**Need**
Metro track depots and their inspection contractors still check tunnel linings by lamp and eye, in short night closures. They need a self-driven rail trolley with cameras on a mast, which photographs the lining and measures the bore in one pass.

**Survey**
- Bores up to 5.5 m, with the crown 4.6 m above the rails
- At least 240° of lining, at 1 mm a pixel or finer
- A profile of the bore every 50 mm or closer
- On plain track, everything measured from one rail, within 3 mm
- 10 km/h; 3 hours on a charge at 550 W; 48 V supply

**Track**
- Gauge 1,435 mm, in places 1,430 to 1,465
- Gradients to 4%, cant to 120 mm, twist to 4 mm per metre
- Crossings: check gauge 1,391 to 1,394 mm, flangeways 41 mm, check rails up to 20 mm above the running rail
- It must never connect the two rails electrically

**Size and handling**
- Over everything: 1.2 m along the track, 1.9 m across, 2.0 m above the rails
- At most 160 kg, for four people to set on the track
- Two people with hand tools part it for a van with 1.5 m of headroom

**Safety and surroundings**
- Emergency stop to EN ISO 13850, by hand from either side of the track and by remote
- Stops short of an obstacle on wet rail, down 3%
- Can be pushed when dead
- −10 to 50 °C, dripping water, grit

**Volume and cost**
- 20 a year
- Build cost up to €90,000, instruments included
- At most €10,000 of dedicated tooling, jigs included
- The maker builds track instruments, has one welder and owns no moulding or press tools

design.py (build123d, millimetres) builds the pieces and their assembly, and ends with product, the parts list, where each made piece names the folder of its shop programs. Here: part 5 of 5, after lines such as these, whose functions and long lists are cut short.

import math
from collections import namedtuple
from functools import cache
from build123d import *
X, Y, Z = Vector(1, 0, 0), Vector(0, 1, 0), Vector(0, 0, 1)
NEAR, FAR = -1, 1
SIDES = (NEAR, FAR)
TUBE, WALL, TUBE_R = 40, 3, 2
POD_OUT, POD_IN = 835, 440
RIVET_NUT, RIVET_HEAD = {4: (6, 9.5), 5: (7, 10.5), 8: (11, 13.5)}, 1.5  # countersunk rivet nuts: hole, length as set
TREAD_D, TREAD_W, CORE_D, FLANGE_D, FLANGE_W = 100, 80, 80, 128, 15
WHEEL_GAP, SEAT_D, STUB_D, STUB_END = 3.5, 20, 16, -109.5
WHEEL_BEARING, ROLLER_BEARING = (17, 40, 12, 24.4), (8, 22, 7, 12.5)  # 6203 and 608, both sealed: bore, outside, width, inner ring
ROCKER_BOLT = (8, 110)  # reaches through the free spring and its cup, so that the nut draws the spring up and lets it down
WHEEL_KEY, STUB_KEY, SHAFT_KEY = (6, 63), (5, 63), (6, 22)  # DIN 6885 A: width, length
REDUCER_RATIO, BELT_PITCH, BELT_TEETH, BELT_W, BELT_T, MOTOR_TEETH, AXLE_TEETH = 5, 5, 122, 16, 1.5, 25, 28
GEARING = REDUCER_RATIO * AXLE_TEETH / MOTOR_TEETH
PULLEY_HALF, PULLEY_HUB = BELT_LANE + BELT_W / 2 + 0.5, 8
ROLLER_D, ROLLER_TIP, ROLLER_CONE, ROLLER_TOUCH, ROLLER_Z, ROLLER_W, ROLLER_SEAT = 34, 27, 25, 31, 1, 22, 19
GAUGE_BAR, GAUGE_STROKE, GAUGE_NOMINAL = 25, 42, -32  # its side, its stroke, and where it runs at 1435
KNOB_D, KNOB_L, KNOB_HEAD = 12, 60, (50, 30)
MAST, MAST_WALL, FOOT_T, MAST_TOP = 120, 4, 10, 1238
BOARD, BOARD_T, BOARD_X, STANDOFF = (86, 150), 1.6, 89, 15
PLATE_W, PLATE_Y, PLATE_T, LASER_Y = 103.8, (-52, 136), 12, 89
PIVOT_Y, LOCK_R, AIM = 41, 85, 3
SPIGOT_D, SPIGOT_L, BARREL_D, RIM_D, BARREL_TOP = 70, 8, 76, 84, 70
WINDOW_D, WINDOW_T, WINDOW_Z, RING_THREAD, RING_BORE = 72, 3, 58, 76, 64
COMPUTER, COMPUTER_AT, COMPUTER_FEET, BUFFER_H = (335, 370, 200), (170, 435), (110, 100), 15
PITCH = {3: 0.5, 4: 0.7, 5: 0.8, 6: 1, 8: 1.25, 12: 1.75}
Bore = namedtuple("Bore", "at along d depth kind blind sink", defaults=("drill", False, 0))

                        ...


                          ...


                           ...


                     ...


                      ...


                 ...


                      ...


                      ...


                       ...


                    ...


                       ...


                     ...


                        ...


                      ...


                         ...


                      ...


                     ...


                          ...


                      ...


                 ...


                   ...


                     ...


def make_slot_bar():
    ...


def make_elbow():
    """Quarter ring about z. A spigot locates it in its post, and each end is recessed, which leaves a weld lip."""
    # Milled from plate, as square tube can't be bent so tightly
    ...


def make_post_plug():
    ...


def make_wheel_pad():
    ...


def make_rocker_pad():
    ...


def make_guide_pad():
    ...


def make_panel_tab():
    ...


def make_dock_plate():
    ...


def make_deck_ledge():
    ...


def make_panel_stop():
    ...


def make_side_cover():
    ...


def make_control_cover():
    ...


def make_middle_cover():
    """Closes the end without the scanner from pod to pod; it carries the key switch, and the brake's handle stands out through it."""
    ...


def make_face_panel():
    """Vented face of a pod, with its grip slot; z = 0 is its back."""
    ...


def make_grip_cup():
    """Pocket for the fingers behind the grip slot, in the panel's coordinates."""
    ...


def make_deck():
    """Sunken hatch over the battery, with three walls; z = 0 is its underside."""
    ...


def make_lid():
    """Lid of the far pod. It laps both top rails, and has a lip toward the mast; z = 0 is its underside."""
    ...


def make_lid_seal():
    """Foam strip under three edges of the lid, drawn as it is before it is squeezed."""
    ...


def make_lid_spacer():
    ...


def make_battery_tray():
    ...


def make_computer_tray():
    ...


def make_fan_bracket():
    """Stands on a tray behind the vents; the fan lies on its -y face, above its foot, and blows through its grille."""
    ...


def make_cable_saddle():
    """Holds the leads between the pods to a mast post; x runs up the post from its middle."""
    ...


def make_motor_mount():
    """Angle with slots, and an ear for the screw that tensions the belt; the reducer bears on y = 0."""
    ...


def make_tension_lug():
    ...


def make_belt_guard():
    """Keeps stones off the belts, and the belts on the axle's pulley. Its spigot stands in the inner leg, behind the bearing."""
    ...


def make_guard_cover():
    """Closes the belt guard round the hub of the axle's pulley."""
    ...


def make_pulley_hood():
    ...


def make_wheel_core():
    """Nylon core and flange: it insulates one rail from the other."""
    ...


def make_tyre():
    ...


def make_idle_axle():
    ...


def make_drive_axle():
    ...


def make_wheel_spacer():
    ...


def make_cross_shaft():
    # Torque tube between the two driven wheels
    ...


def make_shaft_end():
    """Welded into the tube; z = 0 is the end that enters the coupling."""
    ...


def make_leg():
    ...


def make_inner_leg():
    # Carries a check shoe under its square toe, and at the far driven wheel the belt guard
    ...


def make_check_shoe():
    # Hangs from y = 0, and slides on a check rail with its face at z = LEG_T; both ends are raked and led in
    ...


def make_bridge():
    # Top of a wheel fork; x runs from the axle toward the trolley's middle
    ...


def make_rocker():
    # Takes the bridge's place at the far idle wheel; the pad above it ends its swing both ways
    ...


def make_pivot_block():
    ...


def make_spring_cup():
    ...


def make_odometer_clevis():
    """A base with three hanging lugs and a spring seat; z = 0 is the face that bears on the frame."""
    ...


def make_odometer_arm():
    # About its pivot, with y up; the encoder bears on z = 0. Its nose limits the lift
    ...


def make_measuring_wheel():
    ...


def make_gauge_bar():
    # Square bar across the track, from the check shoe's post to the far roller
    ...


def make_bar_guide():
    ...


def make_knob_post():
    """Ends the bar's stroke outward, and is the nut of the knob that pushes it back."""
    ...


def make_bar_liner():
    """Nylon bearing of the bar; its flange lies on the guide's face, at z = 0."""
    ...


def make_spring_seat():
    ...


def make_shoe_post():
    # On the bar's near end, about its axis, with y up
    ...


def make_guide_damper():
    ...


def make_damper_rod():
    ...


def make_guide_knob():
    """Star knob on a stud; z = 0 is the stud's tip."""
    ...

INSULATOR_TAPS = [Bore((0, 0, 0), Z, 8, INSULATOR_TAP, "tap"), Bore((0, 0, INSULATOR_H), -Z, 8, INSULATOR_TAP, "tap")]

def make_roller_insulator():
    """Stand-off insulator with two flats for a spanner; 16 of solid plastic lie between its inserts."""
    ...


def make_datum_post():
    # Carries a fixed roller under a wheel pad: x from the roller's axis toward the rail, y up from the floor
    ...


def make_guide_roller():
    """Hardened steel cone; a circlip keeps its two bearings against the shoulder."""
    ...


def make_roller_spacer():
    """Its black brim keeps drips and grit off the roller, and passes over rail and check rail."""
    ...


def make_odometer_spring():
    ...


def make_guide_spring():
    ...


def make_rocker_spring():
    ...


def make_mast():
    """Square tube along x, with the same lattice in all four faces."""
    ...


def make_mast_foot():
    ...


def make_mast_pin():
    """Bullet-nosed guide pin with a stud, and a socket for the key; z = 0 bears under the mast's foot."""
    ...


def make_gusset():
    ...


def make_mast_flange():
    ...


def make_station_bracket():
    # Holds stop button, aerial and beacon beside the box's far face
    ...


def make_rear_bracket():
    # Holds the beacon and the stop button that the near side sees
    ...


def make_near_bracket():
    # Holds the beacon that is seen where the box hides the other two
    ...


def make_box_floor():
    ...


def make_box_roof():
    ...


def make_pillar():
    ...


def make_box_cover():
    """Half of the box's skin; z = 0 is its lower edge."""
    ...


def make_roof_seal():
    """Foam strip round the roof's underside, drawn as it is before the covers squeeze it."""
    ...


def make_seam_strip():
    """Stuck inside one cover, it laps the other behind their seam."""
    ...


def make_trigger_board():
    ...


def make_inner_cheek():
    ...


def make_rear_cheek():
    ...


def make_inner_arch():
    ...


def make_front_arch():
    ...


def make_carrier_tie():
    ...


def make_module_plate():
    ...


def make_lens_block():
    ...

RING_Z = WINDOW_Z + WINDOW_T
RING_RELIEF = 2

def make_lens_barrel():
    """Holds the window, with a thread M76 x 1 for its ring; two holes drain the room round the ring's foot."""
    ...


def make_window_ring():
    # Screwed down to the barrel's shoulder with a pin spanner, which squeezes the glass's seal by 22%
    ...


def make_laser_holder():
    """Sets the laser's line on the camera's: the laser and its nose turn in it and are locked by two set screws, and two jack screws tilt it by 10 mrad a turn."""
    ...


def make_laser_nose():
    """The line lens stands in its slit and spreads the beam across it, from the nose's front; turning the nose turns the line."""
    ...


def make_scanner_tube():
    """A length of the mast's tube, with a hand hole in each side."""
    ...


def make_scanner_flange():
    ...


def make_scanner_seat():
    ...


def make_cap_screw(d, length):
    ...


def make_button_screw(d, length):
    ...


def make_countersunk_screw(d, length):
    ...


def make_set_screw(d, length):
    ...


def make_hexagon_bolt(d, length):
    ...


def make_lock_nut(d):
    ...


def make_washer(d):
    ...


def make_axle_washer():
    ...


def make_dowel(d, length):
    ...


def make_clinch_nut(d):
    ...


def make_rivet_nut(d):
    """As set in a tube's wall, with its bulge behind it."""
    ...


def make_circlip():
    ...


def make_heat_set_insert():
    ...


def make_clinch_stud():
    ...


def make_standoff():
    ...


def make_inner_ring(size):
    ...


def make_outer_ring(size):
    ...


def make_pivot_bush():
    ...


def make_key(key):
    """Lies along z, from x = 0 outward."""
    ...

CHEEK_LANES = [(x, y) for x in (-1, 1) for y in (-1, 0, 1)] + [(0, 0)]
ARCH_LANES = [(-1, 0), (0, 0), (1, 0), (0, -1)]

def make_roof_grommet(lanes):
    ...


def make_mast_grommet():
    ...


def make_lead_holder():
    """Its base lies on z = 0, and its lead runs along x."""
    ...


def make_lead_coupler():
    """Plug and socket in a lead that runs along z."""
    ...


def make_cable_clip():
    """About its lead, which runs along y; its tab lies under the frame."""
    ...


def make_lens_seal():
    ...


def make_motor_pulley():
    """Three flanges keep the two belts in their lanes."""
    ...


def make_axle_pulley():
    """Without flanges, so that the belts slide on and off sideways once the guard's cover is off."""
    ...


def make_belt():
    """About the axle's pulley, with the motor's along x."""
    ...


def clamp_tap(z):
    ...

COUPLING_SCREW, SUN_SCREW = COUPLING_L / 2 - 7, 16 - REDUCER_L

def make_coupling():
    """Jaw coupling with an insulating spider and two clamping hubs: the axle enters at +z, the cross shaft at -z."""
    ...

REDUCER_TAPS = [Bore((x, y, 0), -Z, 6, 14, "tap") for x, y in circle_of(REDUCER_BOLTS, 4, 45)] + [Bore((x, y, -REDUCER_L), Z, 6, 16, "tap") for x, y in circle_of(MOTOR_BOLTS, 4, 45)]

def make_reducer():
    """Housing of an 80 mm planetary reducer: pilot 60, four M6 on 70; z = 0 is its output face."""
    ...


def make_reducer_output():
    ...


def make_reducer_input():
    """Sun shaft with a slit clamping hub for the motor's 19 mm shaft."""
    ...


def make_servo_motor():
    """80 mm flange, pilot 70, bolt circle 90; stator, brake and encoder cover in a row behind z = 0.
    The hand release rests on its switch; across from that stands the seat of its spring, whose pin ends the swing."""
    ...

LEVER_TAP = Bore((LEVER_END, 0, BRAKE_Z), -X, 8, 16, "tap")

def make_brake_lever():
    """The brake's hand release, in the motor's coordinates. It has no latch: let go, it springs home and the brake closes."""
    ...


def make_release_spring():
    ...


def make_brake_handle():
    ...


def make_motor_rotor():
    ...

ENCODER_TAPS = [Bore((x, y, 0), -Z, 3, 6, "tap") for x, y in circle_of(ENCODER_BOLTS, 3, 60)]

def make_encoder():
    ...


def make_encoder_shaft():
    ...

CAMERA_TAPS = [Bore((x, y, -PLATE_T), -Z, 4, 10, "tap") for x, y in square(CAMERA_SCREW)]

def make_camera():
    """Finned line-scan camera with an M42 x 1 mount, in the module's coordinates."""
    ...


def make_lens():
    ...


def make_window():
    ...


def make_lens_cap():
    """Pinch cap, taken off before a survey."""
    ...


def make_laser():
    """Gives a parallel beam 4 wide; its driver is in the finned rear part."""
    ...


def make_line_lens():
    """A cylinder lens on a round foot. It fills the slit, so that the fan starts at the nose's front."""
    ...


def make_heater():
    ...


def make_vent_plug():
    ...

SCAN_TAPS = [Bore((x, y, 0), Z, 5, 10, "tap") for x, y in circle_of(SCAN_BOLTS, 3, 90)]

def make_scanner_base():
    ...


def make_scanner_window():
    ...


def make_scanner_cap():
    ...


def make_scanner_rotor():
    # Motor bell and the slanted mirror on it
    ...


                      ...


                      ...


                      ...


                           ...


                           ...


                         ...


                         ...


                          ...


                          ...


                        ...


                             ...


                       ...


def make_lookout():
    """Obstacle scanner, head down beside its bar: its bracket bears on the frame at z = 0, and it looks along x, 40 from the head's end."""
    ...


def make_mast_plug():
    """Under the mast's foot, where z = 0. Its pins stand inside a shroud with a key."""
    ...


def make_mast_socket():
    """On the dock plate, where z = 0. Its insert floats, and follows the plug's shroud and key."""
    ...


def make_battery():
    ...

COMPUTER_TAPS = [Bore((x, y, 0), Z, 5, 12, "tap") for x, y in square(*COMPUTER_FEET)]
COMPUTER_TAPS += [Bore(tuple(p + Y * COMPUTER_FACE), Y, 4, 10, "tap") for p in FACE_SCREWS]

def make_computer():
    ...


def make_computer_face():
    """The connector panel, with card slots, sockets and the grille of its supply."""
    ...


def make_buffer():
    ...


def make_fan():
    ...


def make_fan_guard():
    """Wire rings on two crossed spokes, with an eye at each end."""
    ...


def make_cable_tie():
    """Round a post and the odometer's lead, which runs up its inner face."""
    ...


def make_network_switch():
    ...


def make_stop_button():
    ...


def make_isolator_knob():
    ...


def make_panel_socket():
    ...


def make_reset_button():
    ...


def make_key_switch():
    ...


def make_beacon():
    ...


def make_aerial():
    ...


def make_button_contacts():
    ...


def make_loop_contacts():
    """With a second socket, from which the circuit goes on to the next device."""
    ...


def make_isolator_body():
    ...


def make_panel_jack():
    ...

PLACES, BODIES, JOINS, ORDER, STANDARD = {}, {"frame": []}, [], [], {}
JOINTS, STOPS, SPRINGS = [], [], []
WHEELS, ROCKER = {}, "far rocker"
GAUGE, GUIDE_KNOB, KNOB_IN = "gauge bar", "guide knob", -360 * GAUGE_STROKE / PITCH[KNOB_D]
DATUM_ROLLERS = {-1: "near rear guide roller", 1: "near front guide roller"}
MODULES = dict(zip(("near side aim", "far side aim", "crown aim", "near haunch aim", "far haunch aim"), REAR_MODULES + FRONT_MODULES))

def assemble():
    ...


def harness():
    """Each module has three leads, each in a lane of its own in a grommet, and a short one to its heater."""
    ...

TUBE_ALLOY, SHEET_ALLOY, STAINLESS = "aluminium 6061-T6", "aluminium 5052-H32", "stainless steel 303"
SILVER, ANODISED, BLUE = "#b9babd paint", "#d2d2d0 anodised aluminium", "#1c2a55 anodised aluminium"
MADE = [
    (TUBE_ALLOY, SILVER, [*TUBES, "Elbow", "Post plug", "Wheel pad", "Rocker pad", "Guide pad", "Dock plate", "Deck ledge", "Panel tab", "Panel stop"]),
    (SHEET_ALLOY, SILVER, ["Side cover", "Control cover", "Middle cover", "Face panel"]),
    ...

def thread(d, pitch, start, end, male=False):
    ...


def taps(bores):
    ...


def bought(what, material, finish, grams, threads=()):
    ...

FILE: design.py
def pulley_tap(bore):
    z = -PULLEY_HALF - 1 - PULLEY_HUB / 2
    return taps([Bore((-bore / 2 - 7, 0, z), X, 4, 7, "tap")])


MOTOR = "servo motor 48 V 750 W 3000 rpm 2.4 N m, 80 mm flange, with 17 bit encoder and spring-applied working brake of 4 N m, 3 kJ a stop, with self-resetting hand release and release switch"
REDUCER = "planetary reducer 80 mm, ratio 5, 85 N m, with output bearings for 2500 N"
ENCODER = "incremental encoder 58 mm, 2000 pulses, RS-422, 5 V, IP67"
DAMPER_NAME = "hydraulic damper 6/15, stroke 50, 800 N s/m going in and free coming out, with two rod ends"
SCANNER = "laser section scanner 12 V 12 W, 30 m, with brushless mirror motor and encoder, IP67"
COMPUTER_NAME = "industrial computer 24 V 180 W with 10 Gbit capture card and 8 TB store"
STOP_NAME, ISOLATOR_NAME, SOCKET_NAME = "emergency stop button 22 mm, two break contacts", "battery isolator switch 22 mm, 60 V 63 A", "RJ45 panel socket 22 mm with cap"
RESET_NAME, CHARGE_NAME = "push button 22 mm, one make contact", "charging socket 22 mm, 60 V 15 A, with cap"
KEY_NAME, BEACON_NAME, AERIAL_NAME = "key switch 22 mm, two make contacts 6 A, key free when off", "flashing beacon with sounder 22 mm, 24 V 3 W, IP66", "quarter-wave whip aerial 22 mm, 868 MHz, IP67"
NECK_THREAD, NUT_THREAD = [thread(22, 1, (0, 0, 0), (0, 0, -16), True)], [thread(22, 1, (0, 0, 0), (0, 0, -15))]
BLACK, GREY = "black plastic", "#8b8e92 plastic"
BEARINGS = {"Wheel bearing": (6203, (18, 47)), "Roller bearing": (608, (3, 9))}  # size; grams of the inner ring, and of the outer one with balls and seals
BOUGHT = {
    **{f"{name} {ring} ring": bought(f"ball bearing {size}-2RS, sealed on both sides", "bearing steel 100Cr6", "steel", grams) for name, (size, masses) in BEARINGS.items() for ring, grams in zip(("inner", "outer"), masses)},
    "Clinch stud": {"bought": "STUD M4x12", "finish": SILVER},
    "Heat-set insert": {"bought": "INSERT M4x8"},
    "Lens seal": {"bought": "ORING 64x2"},
    **{f"Rivet nut M{d}": {**bought(f"countersunk blind rivet nut M{d}", "cold-heading steel C10C", "zinc steel", round(d * d / 12, 1), [thread(d, PITCH[d], (0, 0, -WALL - RIVET_HEAD), (0, 0, -length))]), "set": True} for d, (_, length) in RIVET_NUT.items()},
    "Circlip": {**bought("circlip DIN 472 22 x 1", "stainless spring steel 301", "stainless steel", 1), "flexible": True},
    "Cable clip": bought("cushioned P-clip for an 8 mm cable", "stainless steel 304", "stainless steel", 5),
    "Axle washer": bought("large washer ISO 7093 M8", "stainless steel 304", "stainless steel", 6),
    "Standoff": bought("hexagon standoff M3 x 15, male and female", "brass C360", "brass", 3, [thread(3, 0.5, (0, 0, 0), (0, 0, -5), True), thread(3, 0.5, (0, 0, STANDOFF), (0, 0, STANDOFF - 8))]),
    "Pivot bush": bought("sintered bronze bush 8 x 10 x 12", "sintered bronze", "bronze", 3),
    "Cable tie": bought("cable tie 5 x 200", "PA6", BLACK, 2),
    "Cheek grommet": bought("sealing cable entry for seven cables, 56 hole, IP66", "rubber EPDM", "black rubber", 32),
    "Arch grommet": bought("sealing cable entry for four cables, 56 hole, IP66", "rubber EPDM", "black rubber", 35),
    "Mast grommet": bought("split grommet for six cables, 76 hole", "rubber EPDM", "black rubber", 72),
    "Mast guide pin": bought("bullet-nosed guide pin 12 x 36 with M8 stud and nylon patch", STAINLESS, "stainless steel", 33, [thread(8, PITCH[8], (0, 0, 0), (0, 0, FOOT_T), True)]),
    "Mast plug": bought("modular docking plug with keyed shroud: three data, four signal, one power and one coaxial insert, IP65 when mated", "PA6-GF30 V0", BLACK, 220),
    "Mast socket": bought("modular docking socket with floating inserts, IP65 when mated", "PA6-GF30 V0", BLACK, 240),
    "Lead holder": bought("self-adhesive clip for a 6 mm cable", "PA6", "white plastic", 2),
    "Lead coupler": bought("in-line plug and socket, three poles, IP67", "PA6", "white plastic", 14),
    "Lid seal": bought("self-adhesive closed-cell EPDM foam strip 6 x 3", "foam", "black rubber", 5),
    "Roof seal": bought("self-adhesive closed-cell EPDM foam strip 4 x 6", "foam", "black rubber", 4),
    "Seam strip": bought("self-adhesive EPDM strip 24 x 2", "rubber EPDM", "black rubber", 10),
    "Lid spacer": bought("self-adhesive spacer washer 4.5 x 10 x 2", TUBE_ALLOY, "aluminium", 0.3),
    "Guide knob": bought("star knob 50 with stainless stud M12 x 60 and nylon patch", "stainless steel 304", BLACK, 95, [thread(KNOB_D, PITCH[KNOB_D], (0, 0, -1.5), (0, 0, -KNOB_L), True)]),
    "Guide damper": bought(DAMPER_NAME, "stainless steel 304", "stainless steel", 75),
    "Damper rod": bought(DAMPER_NAME, STAINLESS, "stainless steel", 35),
    "Roller insulator": bought("stand-off insulator 40 x 50 with two M8 inserts, 1 kV, 200 N m in bending", "PBT-GF30 V0", BLACK, 110, taps(INSULATOR_TAPS)),
    "Rubber buffer": bought("rubber buffer 20 x 15, M5 male and female", "rubber NR", "black rubber", 12, [thread(5, 0.8, (0, 0, 0), (0, 0, 9)), thread(5, 0.8, (0, 0, BUFFER_H), (0, 0, BUFFER_H + 8), True)]),
    "Motor pulley": bought("toothed pulley AT5, 25 teeth, for two 16 belts, with three flanges", TUBE_ALLOY, "aluminium", 90, pulley_tap(SEAT_D)),
    "Axle pulley": bought("toothed pulley AT5, 28 teeth, for two 16 belts", TUBE_ALLOY, "aluminium", 125, pulley_tap(STUB_D)),
    "Belt": bought("toothed belt 16 AT5/610 GEN III with steel cords, 5 mm pitch, one of a matched pair", "TPU", "black rubber", 35),
    "Coupling": bought("jaw coupling 40 x 66 with keyed clamping hubs and insulating spider, 21 N m, 42 at peak", TUBE_ALLOY, "aluminium", 170, taps([clamp_tap(s * COUPLING_SCREW) for s in SIDES])),
    "Reducer": bought(REDUCER, "steel C45", "#2a2b2e paint", 1700, taps(REDUCER_TAPS)),
    "Reducer output": bought(REDUCER, "alloy steel 42CrMo4", "steel", 550),
    "Reducer input": bought(REDUCER, "alloy steel 42CrMo4", "steel", 250, taps([clamp_tap(SUN_SCREW)])),
    "Servo motor": bought(MOTOR, "aluminium A380", "#1e1f22 paint", 3100),
    "Brake lever": bought(MOTOR, "steel C45", "zinc steel", 55, taps([LEVER_TAP])),
    "Release spring": bought(MOTOR, "stainless spring steel 301", "stainless steel", 4),
    "Brake handle": bought("lever handle 10 x 150 with ball knob, M8", "stainless steel 304", "#c8201c plastic", 120, [thread(8, PITCH[8], (0, 0, 0), (0, 0, -14), True)]),
    "Motor rotor": bought(MOTOR, "steel C45", "steel", 900),
    "Odometer encoder": bought(ENCODER, "aluminium A380", "aluminium", 250, taps(ENCODER_TAPS)),
    "Encoder shaft": bought(ENCODER, STAINLESS, "stainless steel", 35),
    "Camera": bought("line-scan camera 8192 pixels of 5 um, 10 GigE, 24 V 8 W, IP67", TUBE_ALLOY, "#141416 paint", 420, taps(CAMERA_TAPS) + [thread(42, 1, (0, 0, -PLATE_T), (0, 0, -PLATE_T - 10))]),
    "Lens": bought("line-scan lens 20 mm f/4, M42", TUBE_ALLOY, "#141416 paint", 260, [thread(42, 1, (0, 0, -PLATE_T), (0, 0, -PLATE_T - 6), True)]),
    "Camera window": bought("coated glass window 72 x 3", "glass", "clear", 30),
    "Lens cap": bought("pinch lens cap 80 mm", "ABS", BLACK, 25),
    "Laser": bought("collimated diode laser 808 nm, with driver, 24 V 14 W, IP67", TUBE_ALLOY, "#141416 paint", 380),
    "Line lens": bought("coated line lens for a 4 mm beam, 90 degree fan, on a foot 39 x 2", "glass", "#d9d6a0 clear", 8),
    "Heater": bought("heating pad 24 V 5 W with thermostat and thermal fuse", "silicone", "#b0482c rubber", 6),
    "Vent plug": bought("membrane vent M6", "stainless steel 304", "stainless steel", 3, [thread(6, 1, (0, 0, 0), (0, 0, -6), True)]),
    "Scanner": bought(SCANNER, "aluminium A380", "#dcdcdc paint", 480, taps(SCAN_TAPS)),
    "Scanner window": bought(SCANNER, "PC", "#0c0c0e plastic", 45),
    "Scanner cap": bought(SCANNER, "aluminium A380", "aluminium", 220),
    "Scanner rotor": bought(SCANNER, TUBE_ALLOY, "chrome", 110),
    "Battery": bought("lithium battery pack 48 V 40 Ah with protection board and thermistor", "ABS", "#2b2e33 paint", 14000),
    "Main fuse": bought("fuse 58 V 60 A in holder", "PA6-GF30 V0", BLACK, 80),
    "Charge fuse": bought("fuse 58 V 15 A in holder", "PA6-GF30 V0", BLACK, 80),
    "Bus block": bought("two-pole distribution block 58 V 100 A, with branch fuses of 30, 20 and 5 A", "PA6-GF30 V0", GREY, 180),
    "Contactor": bought("two-pole contactor 60 V 80 A, 24 V coil with suppressor, sealed to IP67", "PBT-GF30 V0", "#8c2a30 plastic", 420),
    "Converter 24 V": bought("DC converter 48 V to 24 V 500 W, IP67", TUBE_ALLOY, "aluminium", 1050),
    "Converter 12 V": bought("DC converter 48 V to 12 V 100 W, IP67", TUBE_ALLOY, "aluminium", 500),
    "Servo driver": bought("servo driver 48 V 25 A, 60 A peak, CAN, with current limit, stop ramp, safe torque off, brake output and chopper", TUBE_ALLOY, "#1e1f22 paint", 700),
    "Braking resistor": bought("braking resistor 3 ohm 200 W with thermal switch, IP65", TUBE_ALLOY, "aluminium", 300),
    "Obstacle scanner": bought("safety laser scanner 24 V 7 W, with a stop field of 9 m, warning fields and mounting bracket, IP65", "aluminium A380", "#1e1f22 paint", 1350),
    "Safety relay": bought("two-channel modular safety relay 24 V with ten inputs, and instant and delayed monitored 6 A contacts", "PA6-GF30 V0", "#d8b818 plastic", 350),
    "Fuse terminal": bought("fused distribution terminal 24 V and 12 V, 30 A", "PA6-GF30 V0", GREY, 280),
    "Inertial unit": bought("inertial measurement unit 5 V 1 W, USB", TUBE_ALLOY, "#c8601c paint", 120),
    "Radio stop": bought("radio remote control receiver 24 V 2 W, with safety stop contacts and CAN", "ABS V0", GREY, 180),
    "Computer": bought(COMPUTER_NAME, "steel DC01", "#26272a paint", 8400, taps(COMPUTER_TAPS)),
    "Computer connector panel": bought(COMPUTER_NAME, "steel DC01", "#8f9296 paint", 600),
    "Fan": bought("fan 120 x 25, 12 V 3 W", "PBT-GF30", BLACK, 160),
    "Fan guard": bought("wire finger guard for a 120 fan", "stainless steel 304", "stainless steel", 40),
    "Network switch": bought("10 Gbit Ethernet switch, 8 ports, 24 V 15 W", TUBE_ALLOY, "#26272a paint", 520),
    "Stop button": bought(STOP_NAME, "PA6", "#c8201c plastic", 30, NECK_THREAD),
    "Stop contacts": bought(STOP_NAME, "PA6-GF30 V0", BLACK, 40, NUT_THREAD),
    "Isolator knob": bought(ISOLATOR_NAME, "PA6", "#c8201c plastic", 30, NECK_THREAD),
    "Isolator": bought(ISOLATOR_NAME, "PA6-GF30 V0", BLACK, 160, NUT_THREAD),
    "Service socket": bought(SOCKET_NAME, "PA6", BLACK, 15, NECK_THREAD),
    "Service jack": bought(SOCKET_NAME, "PA6", BLACK, 20, NUT_THREAD),
    "Charge socket": bought(CHARGE_NAME, "PA6", BLACK, 15, NECK_THREAD),
    "Charge jack": bought(CHARGE_NAME, "PA6-GF30 V0", BLACK, 25, NUT_THREAD),
    "Key switch": bought(KEY_NAME, "PA6", BLACK, 40, NECK_THREAD),
    "Key contacts": bought(KEY_NAME, "PA6-GF30 V0", BLACK, 40, NUT_THREAD),
    "Beacon": bought(BEACON_NAME, "PC", "#e89010 plastic", 60, NECK_THREAD),
    "Beacon base": bought(BEACON_NAME, "PA6-GF30 V0", BLACK, 40, NUT_THREAD),
    "Aerial": bought(AERIAL_NAME, "TPU", BLACK, 40, NECK_THREAD),

    "Aerial base": bought(AERIAL_NAME, "PA6", BLACK, 25, NUT_THREAD),
    "Reset button": bought(RESET_NAME, "PA6", "#2456b0 plastic", 15, NECK_THREAD),
    "Reset contacts": bought(RESET_NAME, "PA6-GF30 V0", BLACK, 30, NUT_THREAD),
}
# Threads between two made pieces
MADE_THREADS = {"Lens barrel": [thread(RING_THREAD, 1, (0, 0, BARREL_TOP), (0, 0, RING_Z + RING_RELIEF))], "Window ring": [thread(RING_THREAD, 1, (0, 0, RING_Z + 2.5), (0, 0, BARREL_TOP), True)]}


def piece_list():
    made = {name: {"folder": name.lower().replace(" ", "_"), "material": material, "finish": finish} for material, finish, names in MADE for name in names}
    for name, threads in MADE_THREADS.items():
        made[name]["threads"] = threads
    return {**made, **BOUGHT, **STANDARD}


def copies(name, piece):
    return [place * piece for place in PLACES[name]]


if __name__ == "__main__":
    assemble()
    assembly = Compound(children=[
        *copies("Bottom rail", make_bottom_rail()),  # Bottom rail
        *copies("Ring bar", make_ring_bar()),  # Ring bar
        *copies("Cross bar", make_cross_bar()),  # Cross bar
        *copies("Motor beam", make_motor_beam()),  # Motor beam
        *copies("Sill", make_sill()),  # Sill
        *copies("Guide pad", make_guide_pad()),  # Guide pad
        *copies("Rocker pad", make_rocker_pad()),  # Rocker pad
        *copies("Diagonal", make_diagonal()),  # Diagonal
        *copies("Mast post", make_mast_post()),  # Mast post
        *copies("Post plug", make_post_plug()),  # Post plug
        *copies("Wheel pad", make_wheel_pad()),  # Wheel pad
        *copies("Platform bar", make_platform_bar()),  # Platform bar
        *copies("Dowel bar", make_dowel_bar()),  # Dowel bar
        *copies("Slot bar", make_slot_bar()),  # Slot bar
        *copies("Sensor bar", make_sensor_bar()),  # Sensor bar
        *copies("Dock plate", make_dock_plate()),  # Dock plate
        *copies("Elbow", make_elbow()),  # Elbow
        *copies("Ring post", make_ring_post()),  # Ring post
        *copies("Deck bar", make_deck_bar()),  # Deck bar
        *copies("Scanner bar", make_scanner_bar()),  # Scanner bar
        *copies("Long top rail", make_long_top_rail()),  # Long top rail
        *copies("Hoop knee", make_hoop_knee()),  # Hoop knee
        *copies("Hoop diagonal", make_hoop_diagonal()),  # Hoop diagonal
        *copies("Short top rail", make_short_top_rail()),  # Short top rail
        *copies("Stay", make_stay()),  # Stay
        *copies("Lid bar", make_lid_bar()),  # Lid bar
        *copies("Hanger", make_hanger()),  # Hanger
        *copies("Deck tie", make_deck_tie()),  # Deck tie
        *copies("Deck rest", make_deck_rest()),  # Deck rest
        *copies("Deck ledge", make_deck_ledge()),  # Deck ledge
        *copies("Panel tab", make_panel_tab()),  # Panel tab
        *copies("Panel stop", make_panel_stop()),  # Panel stop
        *copies("Control cover", make_control_cover()),  # Control cover
        *copies("Side cover", make_side_cover()),  # Side cover
        *copies("Middle cover", make_middle_cover()),  # Middle cover
        *copies("Drive axle", make_drive_axle()),  # Drive axle
        *copies("Wheel core", make_wheel_core()),  # Wheel core
        *copies("Tyre", make_tyre()),  # Tyre
        *copies("Wheel spacer", make_wheel_spacer()),  # Wheel spacer
        *copies("Wheel bearing inner ring", make_inner_ring(WHEEL_BEARING)),  # Wheel bearing inner ring
        *copies("Wheel bearing outer ring", make_outer_ring(WHEEL_BEARING)),  # Wheel bearing outer ring
        *copies("Axle washer", make_axle_washer()),  # Axle washer
        *copies("Leg", make_leg()),  # Leg
        *copies("Inner leg", make_inner_leg()),  # Inner leg
        *copies("Check shoe", make_check_shoe()),  # Check shoe
        *copies("Bridge", make_bridge()),  # Bridge
        *copies("Rocker", make_rocker()),  # Rocker
        *copies("Pivot block", make_pivot_block()),  # Pivot block
        *copies("Rocker spring", make_rocker_spring()),  # Rocker spring
        *copies("Spring cup", make_spring_cup()),  # Spring cup
        *copies("Belt guard", make_belt_guard()),  # Belt guard
        *copies("Heat-set insert", make_heat_set_insert()),  # Heat-set insert
        *copies("Axle pulley", make_axle_pulley()),  # Axle pulley
        *copies("Guard cover", make_guard_cover()),  # Guard cover
        *copies("Coupling", make_coupling()),  # Coupling
        *copies("Cross shaft", make_cross_shaft()),  # Cross shaft
        *copies("Shaft end", make_shaft_end()),  # Shaft end
        *copies("Idle axle", make_idle_axle()),  # Idle axle
        *copies("Pivot bush", make_pivot_bush()),  # Pivot bush
        *copies("Guide spring", make_guide_spring()),  # Guide spring
        *copies("Gauge bar", make_gauge_bar()),  # Gauge bar
        *copies("Spring seat", make_spring_seat()),  # Spring seat
        *copies("Bar guide", make_bar_guide()),  # Bar guide
        *copies("Bar liner", make_bar_liner()),  # Bar liner
        *copies("Shoe post", make_shoe_post()),  # Shoe post
        *copies("Knob post", make_knob_post()),  # Knob post
        *copies("Roller insulator", make_roller_insulator()),  # Roller insulator
        *copies("Guide knob", make_guide_knob()),  # Guide knob
        *copies("Guide damper", make_guide_damper()),  # Guide damper
        *copies("Damper rod", make_damper_rod()),  # Damper rod
        *copies("Datum post", make_datum_post()),  # Datum post
        *copies("Roller spacer", make_roller_spacer()),  # Roller spacer
        *copies("Guide roller", make_guide_roller()),  # Guide roller
        *copies("Roller bearing inner ring", make_inner_ring(ROLLER_BEARING)),  # Roller bearing inner ring
        *copies("Roller bearing outer ring", make_outer_ring(ROLLER_BEARING)),  # Roller bearing outer ring
        *copies("Circlip", make_circlip()),  # Circlip
        *copies("Odometer clevis", make_odometer_clevis()),  # Odometer clevis
        *copies("Odometer spring", make_odometer_spring()),  # Odometer spring
        *copies("Odometer arm", make_odometer_arm()),  # Odometer arm
        *copies("Odometer encoder", make_encoder()),  # Odometer encoder
        *copies("Encoder shaft", make_encoder_shaft()),  # Encoder shaft
        *copies("Measuring wheel", make_measuring_wheel()),  # Measuring wheel
        *copies("Cable clip", make_cable_clip()),  # Cable clip
        *copies("Battery tray", make_battery_tray()),  # Battery tray
        *copies("Main fuse", make_main_fuse()),  # Main fuse
        *copies("Charge fuse", make_charge_fuse()),  # Charge fuse
        *copies("Bus block", make_bus_block()),  # Bus block
        *copies("Contactor", make_contactor()),  # Contactor
        *copies("Converter 24 V", make_converter_24_v()),  # Converter 24 V
        *copies("Converter 12 V", make_converter_12_v()),  # Converter 12 V
        *copies("Fan bracket", make_fan_bracket()),  # Fan bracket
        *copies("Fan", make_fan()),  # Fan
        *copies("Fan guard", make_fan_guard()),  # Fan guard
        *copies("Battery", make_battery()),  # Battery
        *copies("Cable saddle", make_cable_saddle()),  # Cable saddle
        *copies("Computer tray", make_computer_tray()),  # Computer tray
        *copies("Servo driver", make_servo_driver()),  # Servo driver
        *copies("Braking resistor", make_braking_resistor()),  # Braking resistor
        *copies("Safety relay", make_safety_relay()),  # Safety relay
        *copies("Fuse terminal", make_fuse_terminal()),  # Fuse terminal
        *copies("Inertial unit", make_inertial_unit()),  # Inertial unit
        *copies("Radio stop", make_radio_stop()),  # Radio stop
        *copies("Computer", make_computer()),  # Computer
        *copies("Computer connector panel", make_computer_face()),  # Computer connector panel
        *copies("Rubber buffer", make_buffer()),  # Rubber buffer
        *copies("Motor mount", make_motor_mount()),  # Motor mount
        *copies("Tension lug", make_tension_lug()),  # Tension lug
        *copies("Reducer input", make_reducer_input()),  # Reducer input
        *copies("Reducer output", make_reducer_output()),  # Reducer output
        *copies("Reducer", make_reducer()),  # Reducer
        *copies("Motor rotor", make_motor_rotor()),  # Motor rotor
        *copies("Servo motor", make_servo_motor()),  # Servo motor
        *copies("Brake lever", make_brake_lever()),  # Brake lever
        *copies("Release spring", make_release_spring()),  # Release spring
        *copies("Brake handle", make_brake_handle()),  # Brake handle
        *copies("Motor pulley", make_motor_pulley()),  # Motor pulley
        *copies("Belt", make_belt()),  # Belt
        *copies("Pulley hood", make_pulley_hood()),  # Pulley hood
        *copies("Isolator knob", make_isolator_knob()),  # Isolator knob
        *copies("Isolator", make_isolator_body()),  # Isolator
        *copies("Stop button", make_stop_button()),  # Stop button
        *copies("Stop contacts", make_loop_contacts()),  # Stop contacts
        *copies("Charge socket", make_panel_socket()),  # Charge socket
        *copies("Charge jack", make_panel_jack()),  # Charge jack
        *copies("Face panel", make_face_panel()),  # Face panel
        *copies("Clinch stud", make_clinch_stud()),  # Clinch stud
        *copies("Grip cup", make_grip_cup()),  # Grip cup
        *copies("Service socket", make_panel_socket()),  # Service socket
        *copies("Service jack", make_panel_jack()),  # Service jack
        *copies("Reset button", make_reset_button()),  # Reset button
        *copies("Reset contacts", make_button_contacts()),  # Reset contacts
        *copies("Key switch", make_key_switch()),  # Key switch
        *copies("Key contacts", make_button_contacts()),  # Key contacts
        *copies("Obstacle scanner", make_lookout()),  # Obstacle scanner
        *copies("Scanner flange", make_scanner_flange()),  # Scanner flange
        *copies("Scanner tube", make_scanner_tube()),  # Scanner tube
        *copies("Scanner seat", make_scanner_seat()),  # Scanner seat
        *copies("Scanner", make_scanner_base()),  # Scanner
        *copies("Scanner window", make_scanner_window()),  # Scanner window
        *copies("Scanner cap", make_scanner_cap()),  # Scanner cap
        *copies("Scanner rotor", make_scanner_rotor()),  # Scanner rotor
        *copies("Mast foot", make_mast_foot()),  # Mast foot
        *copies("Mast", make_mast()),  # Mast
        *copies("Gusset", make_gusset()),  # Gusset
        *copies("Mast flange", make_mast_flange()),  # Mast flange
        *copies("Mast grommet", make_mast_grommet()),  # Mast grommet
        *copies("Mast guide pin", make_mast_pin()),  # Mast guide pin
        *copies("Mast plug", make_mast_plug()),  # Mast plug
        *copies("Mast socket", make_mast_socket()),  # Mast socket
        *copies("Station bracket", make_station_bracket()),  # Station bracket
        *copies("Rear bracket", make_rear_bracket()),  # Rear bracket
        *copies("Near bracket", make_near_bracket()),  # Near bracket
        *copies("Beacon", make_beacon()),  # Beacon
        *copies("Beacon base", make_loop_contacts()),  # Beacon base
        *copies("Aerial", make_aerial()),  # Aerial
        *copies("Aerial base", make_panel_jack()),  # Aerial base
        *copies("Box floor", make_box_floor()),  # Box floor
        *copies("Network switch", make_network_switch()),  # Network switch
        *copies("Standoff", make_standoff()),  # Standoff
        *copies("Trigger board", make_trigger_board()),  # Trigger board
        *copies("Inner cheek", make_inner_cheek()),  # Inner cheek
        *copies("Carrier tie", make_carrier_tie()),  # Carrier tie
        *copies("Inner arch", make_inner_arch()),  # Inner arch
        *copies("Module plate", make_module_plate()),  # Module plate
        *copies("Camera", make_camera()),  # Camera
        *copies("Lens", make_lens()),  # Lens
        *copies("Lens block", make_lens_block()),  # Lens block
        *copies("Lens barrel", make_lens_barrel()),  # Lens barrel
        *copies("Lens seal", make_lens_seal()),  # Lens seal
        *copies("Camera window", make_window()),  # Camera window
        *copies("Window ring", make_window_ring()),  # Window ring
        *copies("Vent plug", make_vent_plug()),  # Vent plug
        *copies("Laser holder", make_laser_holder()),  # Laser holder
        *copies("Laser", make_laser()),  # Laser
        *copies("Laser nose", make_laser_nose()),  # Laser nose
        *copies("Line lens", make_line_lens()),  # Line lens
        *copies("Heater", make_heater()),  # Heater
        *copies("Lens cap", make_lens_cap()),  # Lens cap
        *copies("Rear cheek", make_rear_cheek()),  # Rear cheek
        *copies("Front arch", make_front_arch()),  # Front arch
        *copies("Box roof", make_box_roof()),  # Box roof
        *copies("Pillar", make_pillar()),  # Pillar
        *copies("Cheek grommet", make_roof_grommet(CHEEK_LANES)),  # Cheek grommet
        *copies("Arch grommet", make_roof_grommet(ARCH_LANES)),  # Arch grommet
        *copies("Lead holder", make_lead_holder()),  # Lead holder
        *copies("Lead coupler", make_lead_coupler()),  # Lead coupler
        *copies("Cable tie", make_cable_tie()),  # Cable tie
        *copies("Box cover", make_box_cover()),  # Box cover
        *copies("Roof seal", make_roof_seal()),  # Roof seal
        *copies("Seam strip", make_seam_strip()),  # Seam strip
        *copies("Deck", make_deck()),  # Deck
        *copies("Lid", make_lid()),  # Lid
        *copies("Lid seal", make_lid_seal()),  # Lid seal
        *copies("Lid spacer", make_lid_spacer()),  # Lid spacer
        *copies("Button screw M3x8, thread lock", make_button_screw(3, 8)),  # Button screw M3x8, thread lock
        *copies("Button screw M4x8, thread lock", make_button_screw(4, 8)),  # Button screw M4x8, thread lock
        *copies("Button screw M4x12, thread lock", make_button_screw(4, 12)),  # Button screw M4x12, thread lock
        *copies("Button screw M4x16, thread lock", make_button_screw(4, 16)),  # Button screw M4x16, thread lock
        *copies("Button screw M5x10, thread lock", make_button_screw(5, 10)),  # Button screw M5x10, thread lock
        *copies("Button screw M5x20, thread lock", make_button_screw(5, 20)),  # Button screw M5x20, thread lock
        *copies("Button screw M6x16, thread lock", make_button_screw(6, 16)),  # Button screw M6x16, thread lock
        *copies("Button screw M8x60, thread lock", make_button_screw(8, 60)),  # Button screw M8x60, thread lock
        *copies("Cap screw M4x10, nylon patch", make_cap_screw(4, 10)),  # Cap screw M4x10, nylon patch
        *copies("Cap screw M4x12, thread lock", make_cap_screw(4, 12)),  # Cap screw M4x12, thread lock
        *copies("Cap screw M4x16, thread lock", make_cap_screw(4, 16)),  # Cap screw M4x16, thread lock
        *copies("Cap screw M4x20, thread lock", make_cap_screw(4, 20)),  # Cap screw M4x20, thread lock
        *copies("Cap screw M4x35, thread lock", make_cap_screw(4, 35)),  # Cap screw M4x35, thread lock
        *copies("Cap screw M5x12, thread lock", make_cap_screw(5, 12)),  # Cap screw M5x12, thread lock
        *copies("Cap screw M5x16, thread lock", make_cap_screw(5, 16)),  # Cap screw M5x16, thread lock
        *copies("Cap screw M5x30, nylon patch", make_cap_screw(5, 30)),  # Cap screw M5x30, nylon patch
        *copies("Cap screw M6x12, thread lock", make_cap_screw(6, 12)),  # Cap screw M6x12, thread lock
        *copies("Cap screw M6x16, nylon patch", make_cap_screw(6, 16)),  # Cap screw M6x16, nylon patch
        *copies("Cap screw M6x16, thread lock", make_cap_screw(6, 16)),  # Cap screw M6x16, thread lock
        *copies("Cap screw M6x20, thread lock", make_cap_screw(6, 20)),  # Cap screw M6x20, thread lock
        *copies("Cap screw M6x25, thread lock", make_cap_screw(6, 25)),  # Cap screw M6x25, thread lock
        *copies("Cap screw M6x30, thread lock", make_cap_screw(6, 30)),  # Cap screw M6x30, thread lock
        *copies("Cap screw M6x40, thread lock", make_cap_screw(6, 40)),  # Cap screw M6x40, thread lock
        *copies("Cap screw M8x16, thread lock", make_cap_screw(8, 16)),  # Cap screw M8x16, thread lock
        *copies("Cap screw M8x20, thread lock", make_cap_screw(8, 20)),  # Cap screw M8x20, thread lock
        *copies("Cap screw M8x25, thread lock", make_cap_screw(8, 25)),  # Cap screw M8x25, thread lock
        *copies("Cap screw M8x30, thread lock", make_cap_screw(8, 30)),  # Cap screw M8x30, thread lock
        *copies("Cap screw M8x40, thread lock", make_cap_screw(8, 40)),  # Cap screw M8x40, thread lock
        *copies("Clinch nut M4", make_clinch_nut(4)),  # Clinch nut M4
        *copies("Clinch nut M6", make_clinch_nut(6)),  # Clinch nut M6
        *copies("Countersunk screw M3x16, thread lock", make_countersunk_screw(3, 16)),  # Countersunk screw M3x16, thread lock
        *copies("Countersunk screw M4x16, thread lock", make_countersunk_screw(4, 16)),  # Countersunk screw M4x16, thread lock
        *copies("Countersunk screw M4x20, thread lock", make_countersunk_screw(4, 20)),  # Countersunk screw M4x20, thread lock
        *copies("Countersunk screw M6x25, thread lock", make_countersunk_screw(6, 25)),  # Countersunk screw M6x25, thread lock
        *copies("Countersunk screw M8x20, thread lock", make_countersunk_screw(8, 20)),  # Countersunk screw M8x20, thread lock
        *copies("Dowel 5x20", make_dowel(5, 20)),  # Dowel 5x20
        *copies("Dowel 8x20", make_dowel(8, 20)),  # Dowel 8x20
        *copies("Dowel 8x40", make_dowel(8, 40)),  # Dowel 8x40
        *copies("Dowel 8x65", make_dowel(8, 65)),  # Dowel 8x65
        *copies("Hexagon bolt M8x20, thread lock", make_hexagon_bolt(8, 20)),  # Hexagon bolt M8x20, thread lock
        *copies("Hexagon bolt M8x110, thread lock", make_hexagon_bolt(*ROCKER_BOLT)),  # Hexagon bolt M8x110, thread lock
        *copies("Key 5x63", make_key(STUB_KEY)),  # Key 5x63
        *copies("Key 6x22", make_key(SHAFT_KEY)),  # Key 6x22
        *copies("Key 6x63", make_key(WHEEL_KEY)),  # Key 6x63
        *copies("Lock nut M4", make_lock_nut(4)),  # Lock nut M4
        *copies("Lock nut M8", make_lock_nut(8)),  # Lock nut M8
        *copies("Rivet nut M4", make_rivet_nut(4)),  # Rivet nut M4
        *copies("Rivet nut M5", make_rivet_nut(5)),  # Rivet nut M5
        *copies("Rivet nut M8", make_rivet_nut(8)),  # Rivet nut M8
        *copies("Set screw M4x6, thread lock", make_set_screw(4, 6)),  # Set screw M4x6, thread lock
        *copies("Set screw M8x30, thread lock", make_set_screw(8, 30)),  # Set screw M8x30, thread lock
        *copies("Washer M5", make_washer(5)),  # Washer M5
        *copies("Washer M6", make_washer(6)),  # Washer M6
        *copies("Washer M8", make_washer(8)),  # Washer M8
    ])

    RUN = 720
    ROLLED = RUN * FLANGE_D / ROLLER_TOUCH
    product = {
        "name": "Tunnel inspection rail trolley, wheeled robot with mast cameras",
        "yearly": 20,
        "pieces": piece_list(),
        "bodies": BODIES,
        "joins": JOINS,
        "joints": JOINTS,
        "stops": STOPS,
        "springs": SPRINGS,
        "couples": [
            *({"follows": "reducer output", "drive": "travel", "between": ["Motor pulley-1", "Axle pulley-1"], "belt": belt} for belt in ("Belt-1", "Belt-2")),
            {"follows": "motor rotor", "drive": "reducer output", "ratio": REDUCER_RATIO, "between": ["Reducer input-1", "Reducer output-1"], "unit": True},
            {"follows": "measuring wheel", "drive": "near idler", "between": ["Measuring wheel-1", WHEELS[1, NEAR][2]], "friction": True},
        ],
        "rolls": {"along": X, "wheels": [[joint, core] for joint, core, tyre in WHEELS.values()], "driven_by": "travel"},
        "drives": [
            # 2.4 N m rated, through 5.6:1 at 94%; the driver's current limit holds the motor's peak to 5.1 N m
            {"joint": "travel", "by": ["Servo motor-1", "Motor rotor-1"], "rated": 12.6, "peak": 27, "speed": round(3000 * 6 / GEARING), "brake": True},
            {"joint": "scanner rotor", "by": ["Scanner-1", "Scanner rotor-1"], "rated": 0.02, "peak": 0.05, "speed": 36000},
        ],
        # 48 V, 60 A: battery plus, main fuse, isolator, bus block; battery minus, bus block (two single cores of 10 mm2).
        #   The charge socket leads through a 15 A fuse to the battery's own protection board, so that it charges with the isolator open.
        # 48 V, 20 A and 40 at peak: 30 A fuse in the bus block, contactor, servo driver (2 x 4 mm2). The driver feeds the motor (4 x 2.5 mm2)
        #   and its brake, reads its encoder, and burns what a full battery can't take in the braking resistor. It takes its orders over CAN,
        #   from the computer and from the radio receiver (start, way, speed), whose aerial stands on the mast.
        # 24 V, 20 A: 20 A fuse, converter, fuse terminal; from there the computer (8 A), the head (7 A) and the safety relay (1.5 A), which
        #   feeds the radio receiver, both obstacle scanners, the brake's release switch and the three beacons.
        # 12 V, 8 A: 5 A fuse, converter, fuse terminal; from there both fans. The computer feeds the scanner (12 V, 1 A) and the inertial unit
        #   (5 V) through their data cables.
        # Stop circuit, category 1: the four buttons (the two on the mast in series), the radio (also when its link is lost), the leading obstacle scanner and the
        #   brake's release switch open the safety relay. The lasers go dark at once, and the driver ramps down at 1 m/s2 (3.9 m from 2.8 m/s); 3 s later the delayed
        #   contacts drop the contactor and safe torque off, and the brake closes. Only the reset button closes the relay again, and only with the brake's lever home.
        #   On wet rail (friction 0.2) the braked axle, which carries 628 N, stops the trolley in 5.3 m on the level and in 8 m down 3%, with 0.2 s to react; the scanner's
        #   field reaches 8.5 m past the nose. Down steeper grades, which the inertial unit reports, the speed is held to 2.4 m/s. If power fails, the brake alone takes the 0.6 kJ.
        #   The red handle frees the brake for as long as it is held, so that a dead trolley can be pushed.
        # Lasers: their 24 V (3 A) leaves the board through its 5 A fuse, and comes back through the key switch and two monitored contacts of the relay.
        #   All three beacons flash whenever drive or lasers are live, and sound before a start and while the lasers are on. With the key out the trolley drives dark.
        # Head: all its leads part at the mast's foot. The trigger board feeds the network switch, five cameras with their heaters and five lasers, reads the
        #   odometer (5 V), and fires cameras and lasers by it. Their data go through the switch and down two blue cables.
        "cables": harness(),
        "order": ORDER,
        "show": [
            {"move": {**dict(zip(MODULES, (-AIM, AIM, AIM, -AIM, AIM))), GUIDE_KNOB: KNOB_IN, GAUGE: -GAUGE_STROKE}, "seconds": 0.8},
            {"move": {**dict.fromkeys(MODULES, 0), GUIDE_KNOB: 0, GAUGE: GAUGE_NOMINAL}, "seconds": 0.6},
            {"move": {"travel": RUN, **dict.fromkeys(DATUM_ROLLERS.values(), -ROLLED), "far guide roller": ROLLED, "scanner rotor": 2880}, "seconds": 3, "steady": True},
            {"move": {"travel": 0, **dict.fromkeys(DATUM_ROLLERS.values(), 0), "far guide roller": 0, "scanner rotor": 5760}, "seconds": 2},
        ],
        "spec": {"size": [None, 2 * POD_OUT, 1800], "grams": 130000, "volts": 48, "watts": 550, "run_hours": 3, "celsius": [-10, 50], "hot": {f"Heater-{k + 1}": 25 for k in range(len(MODULES))}},
    }
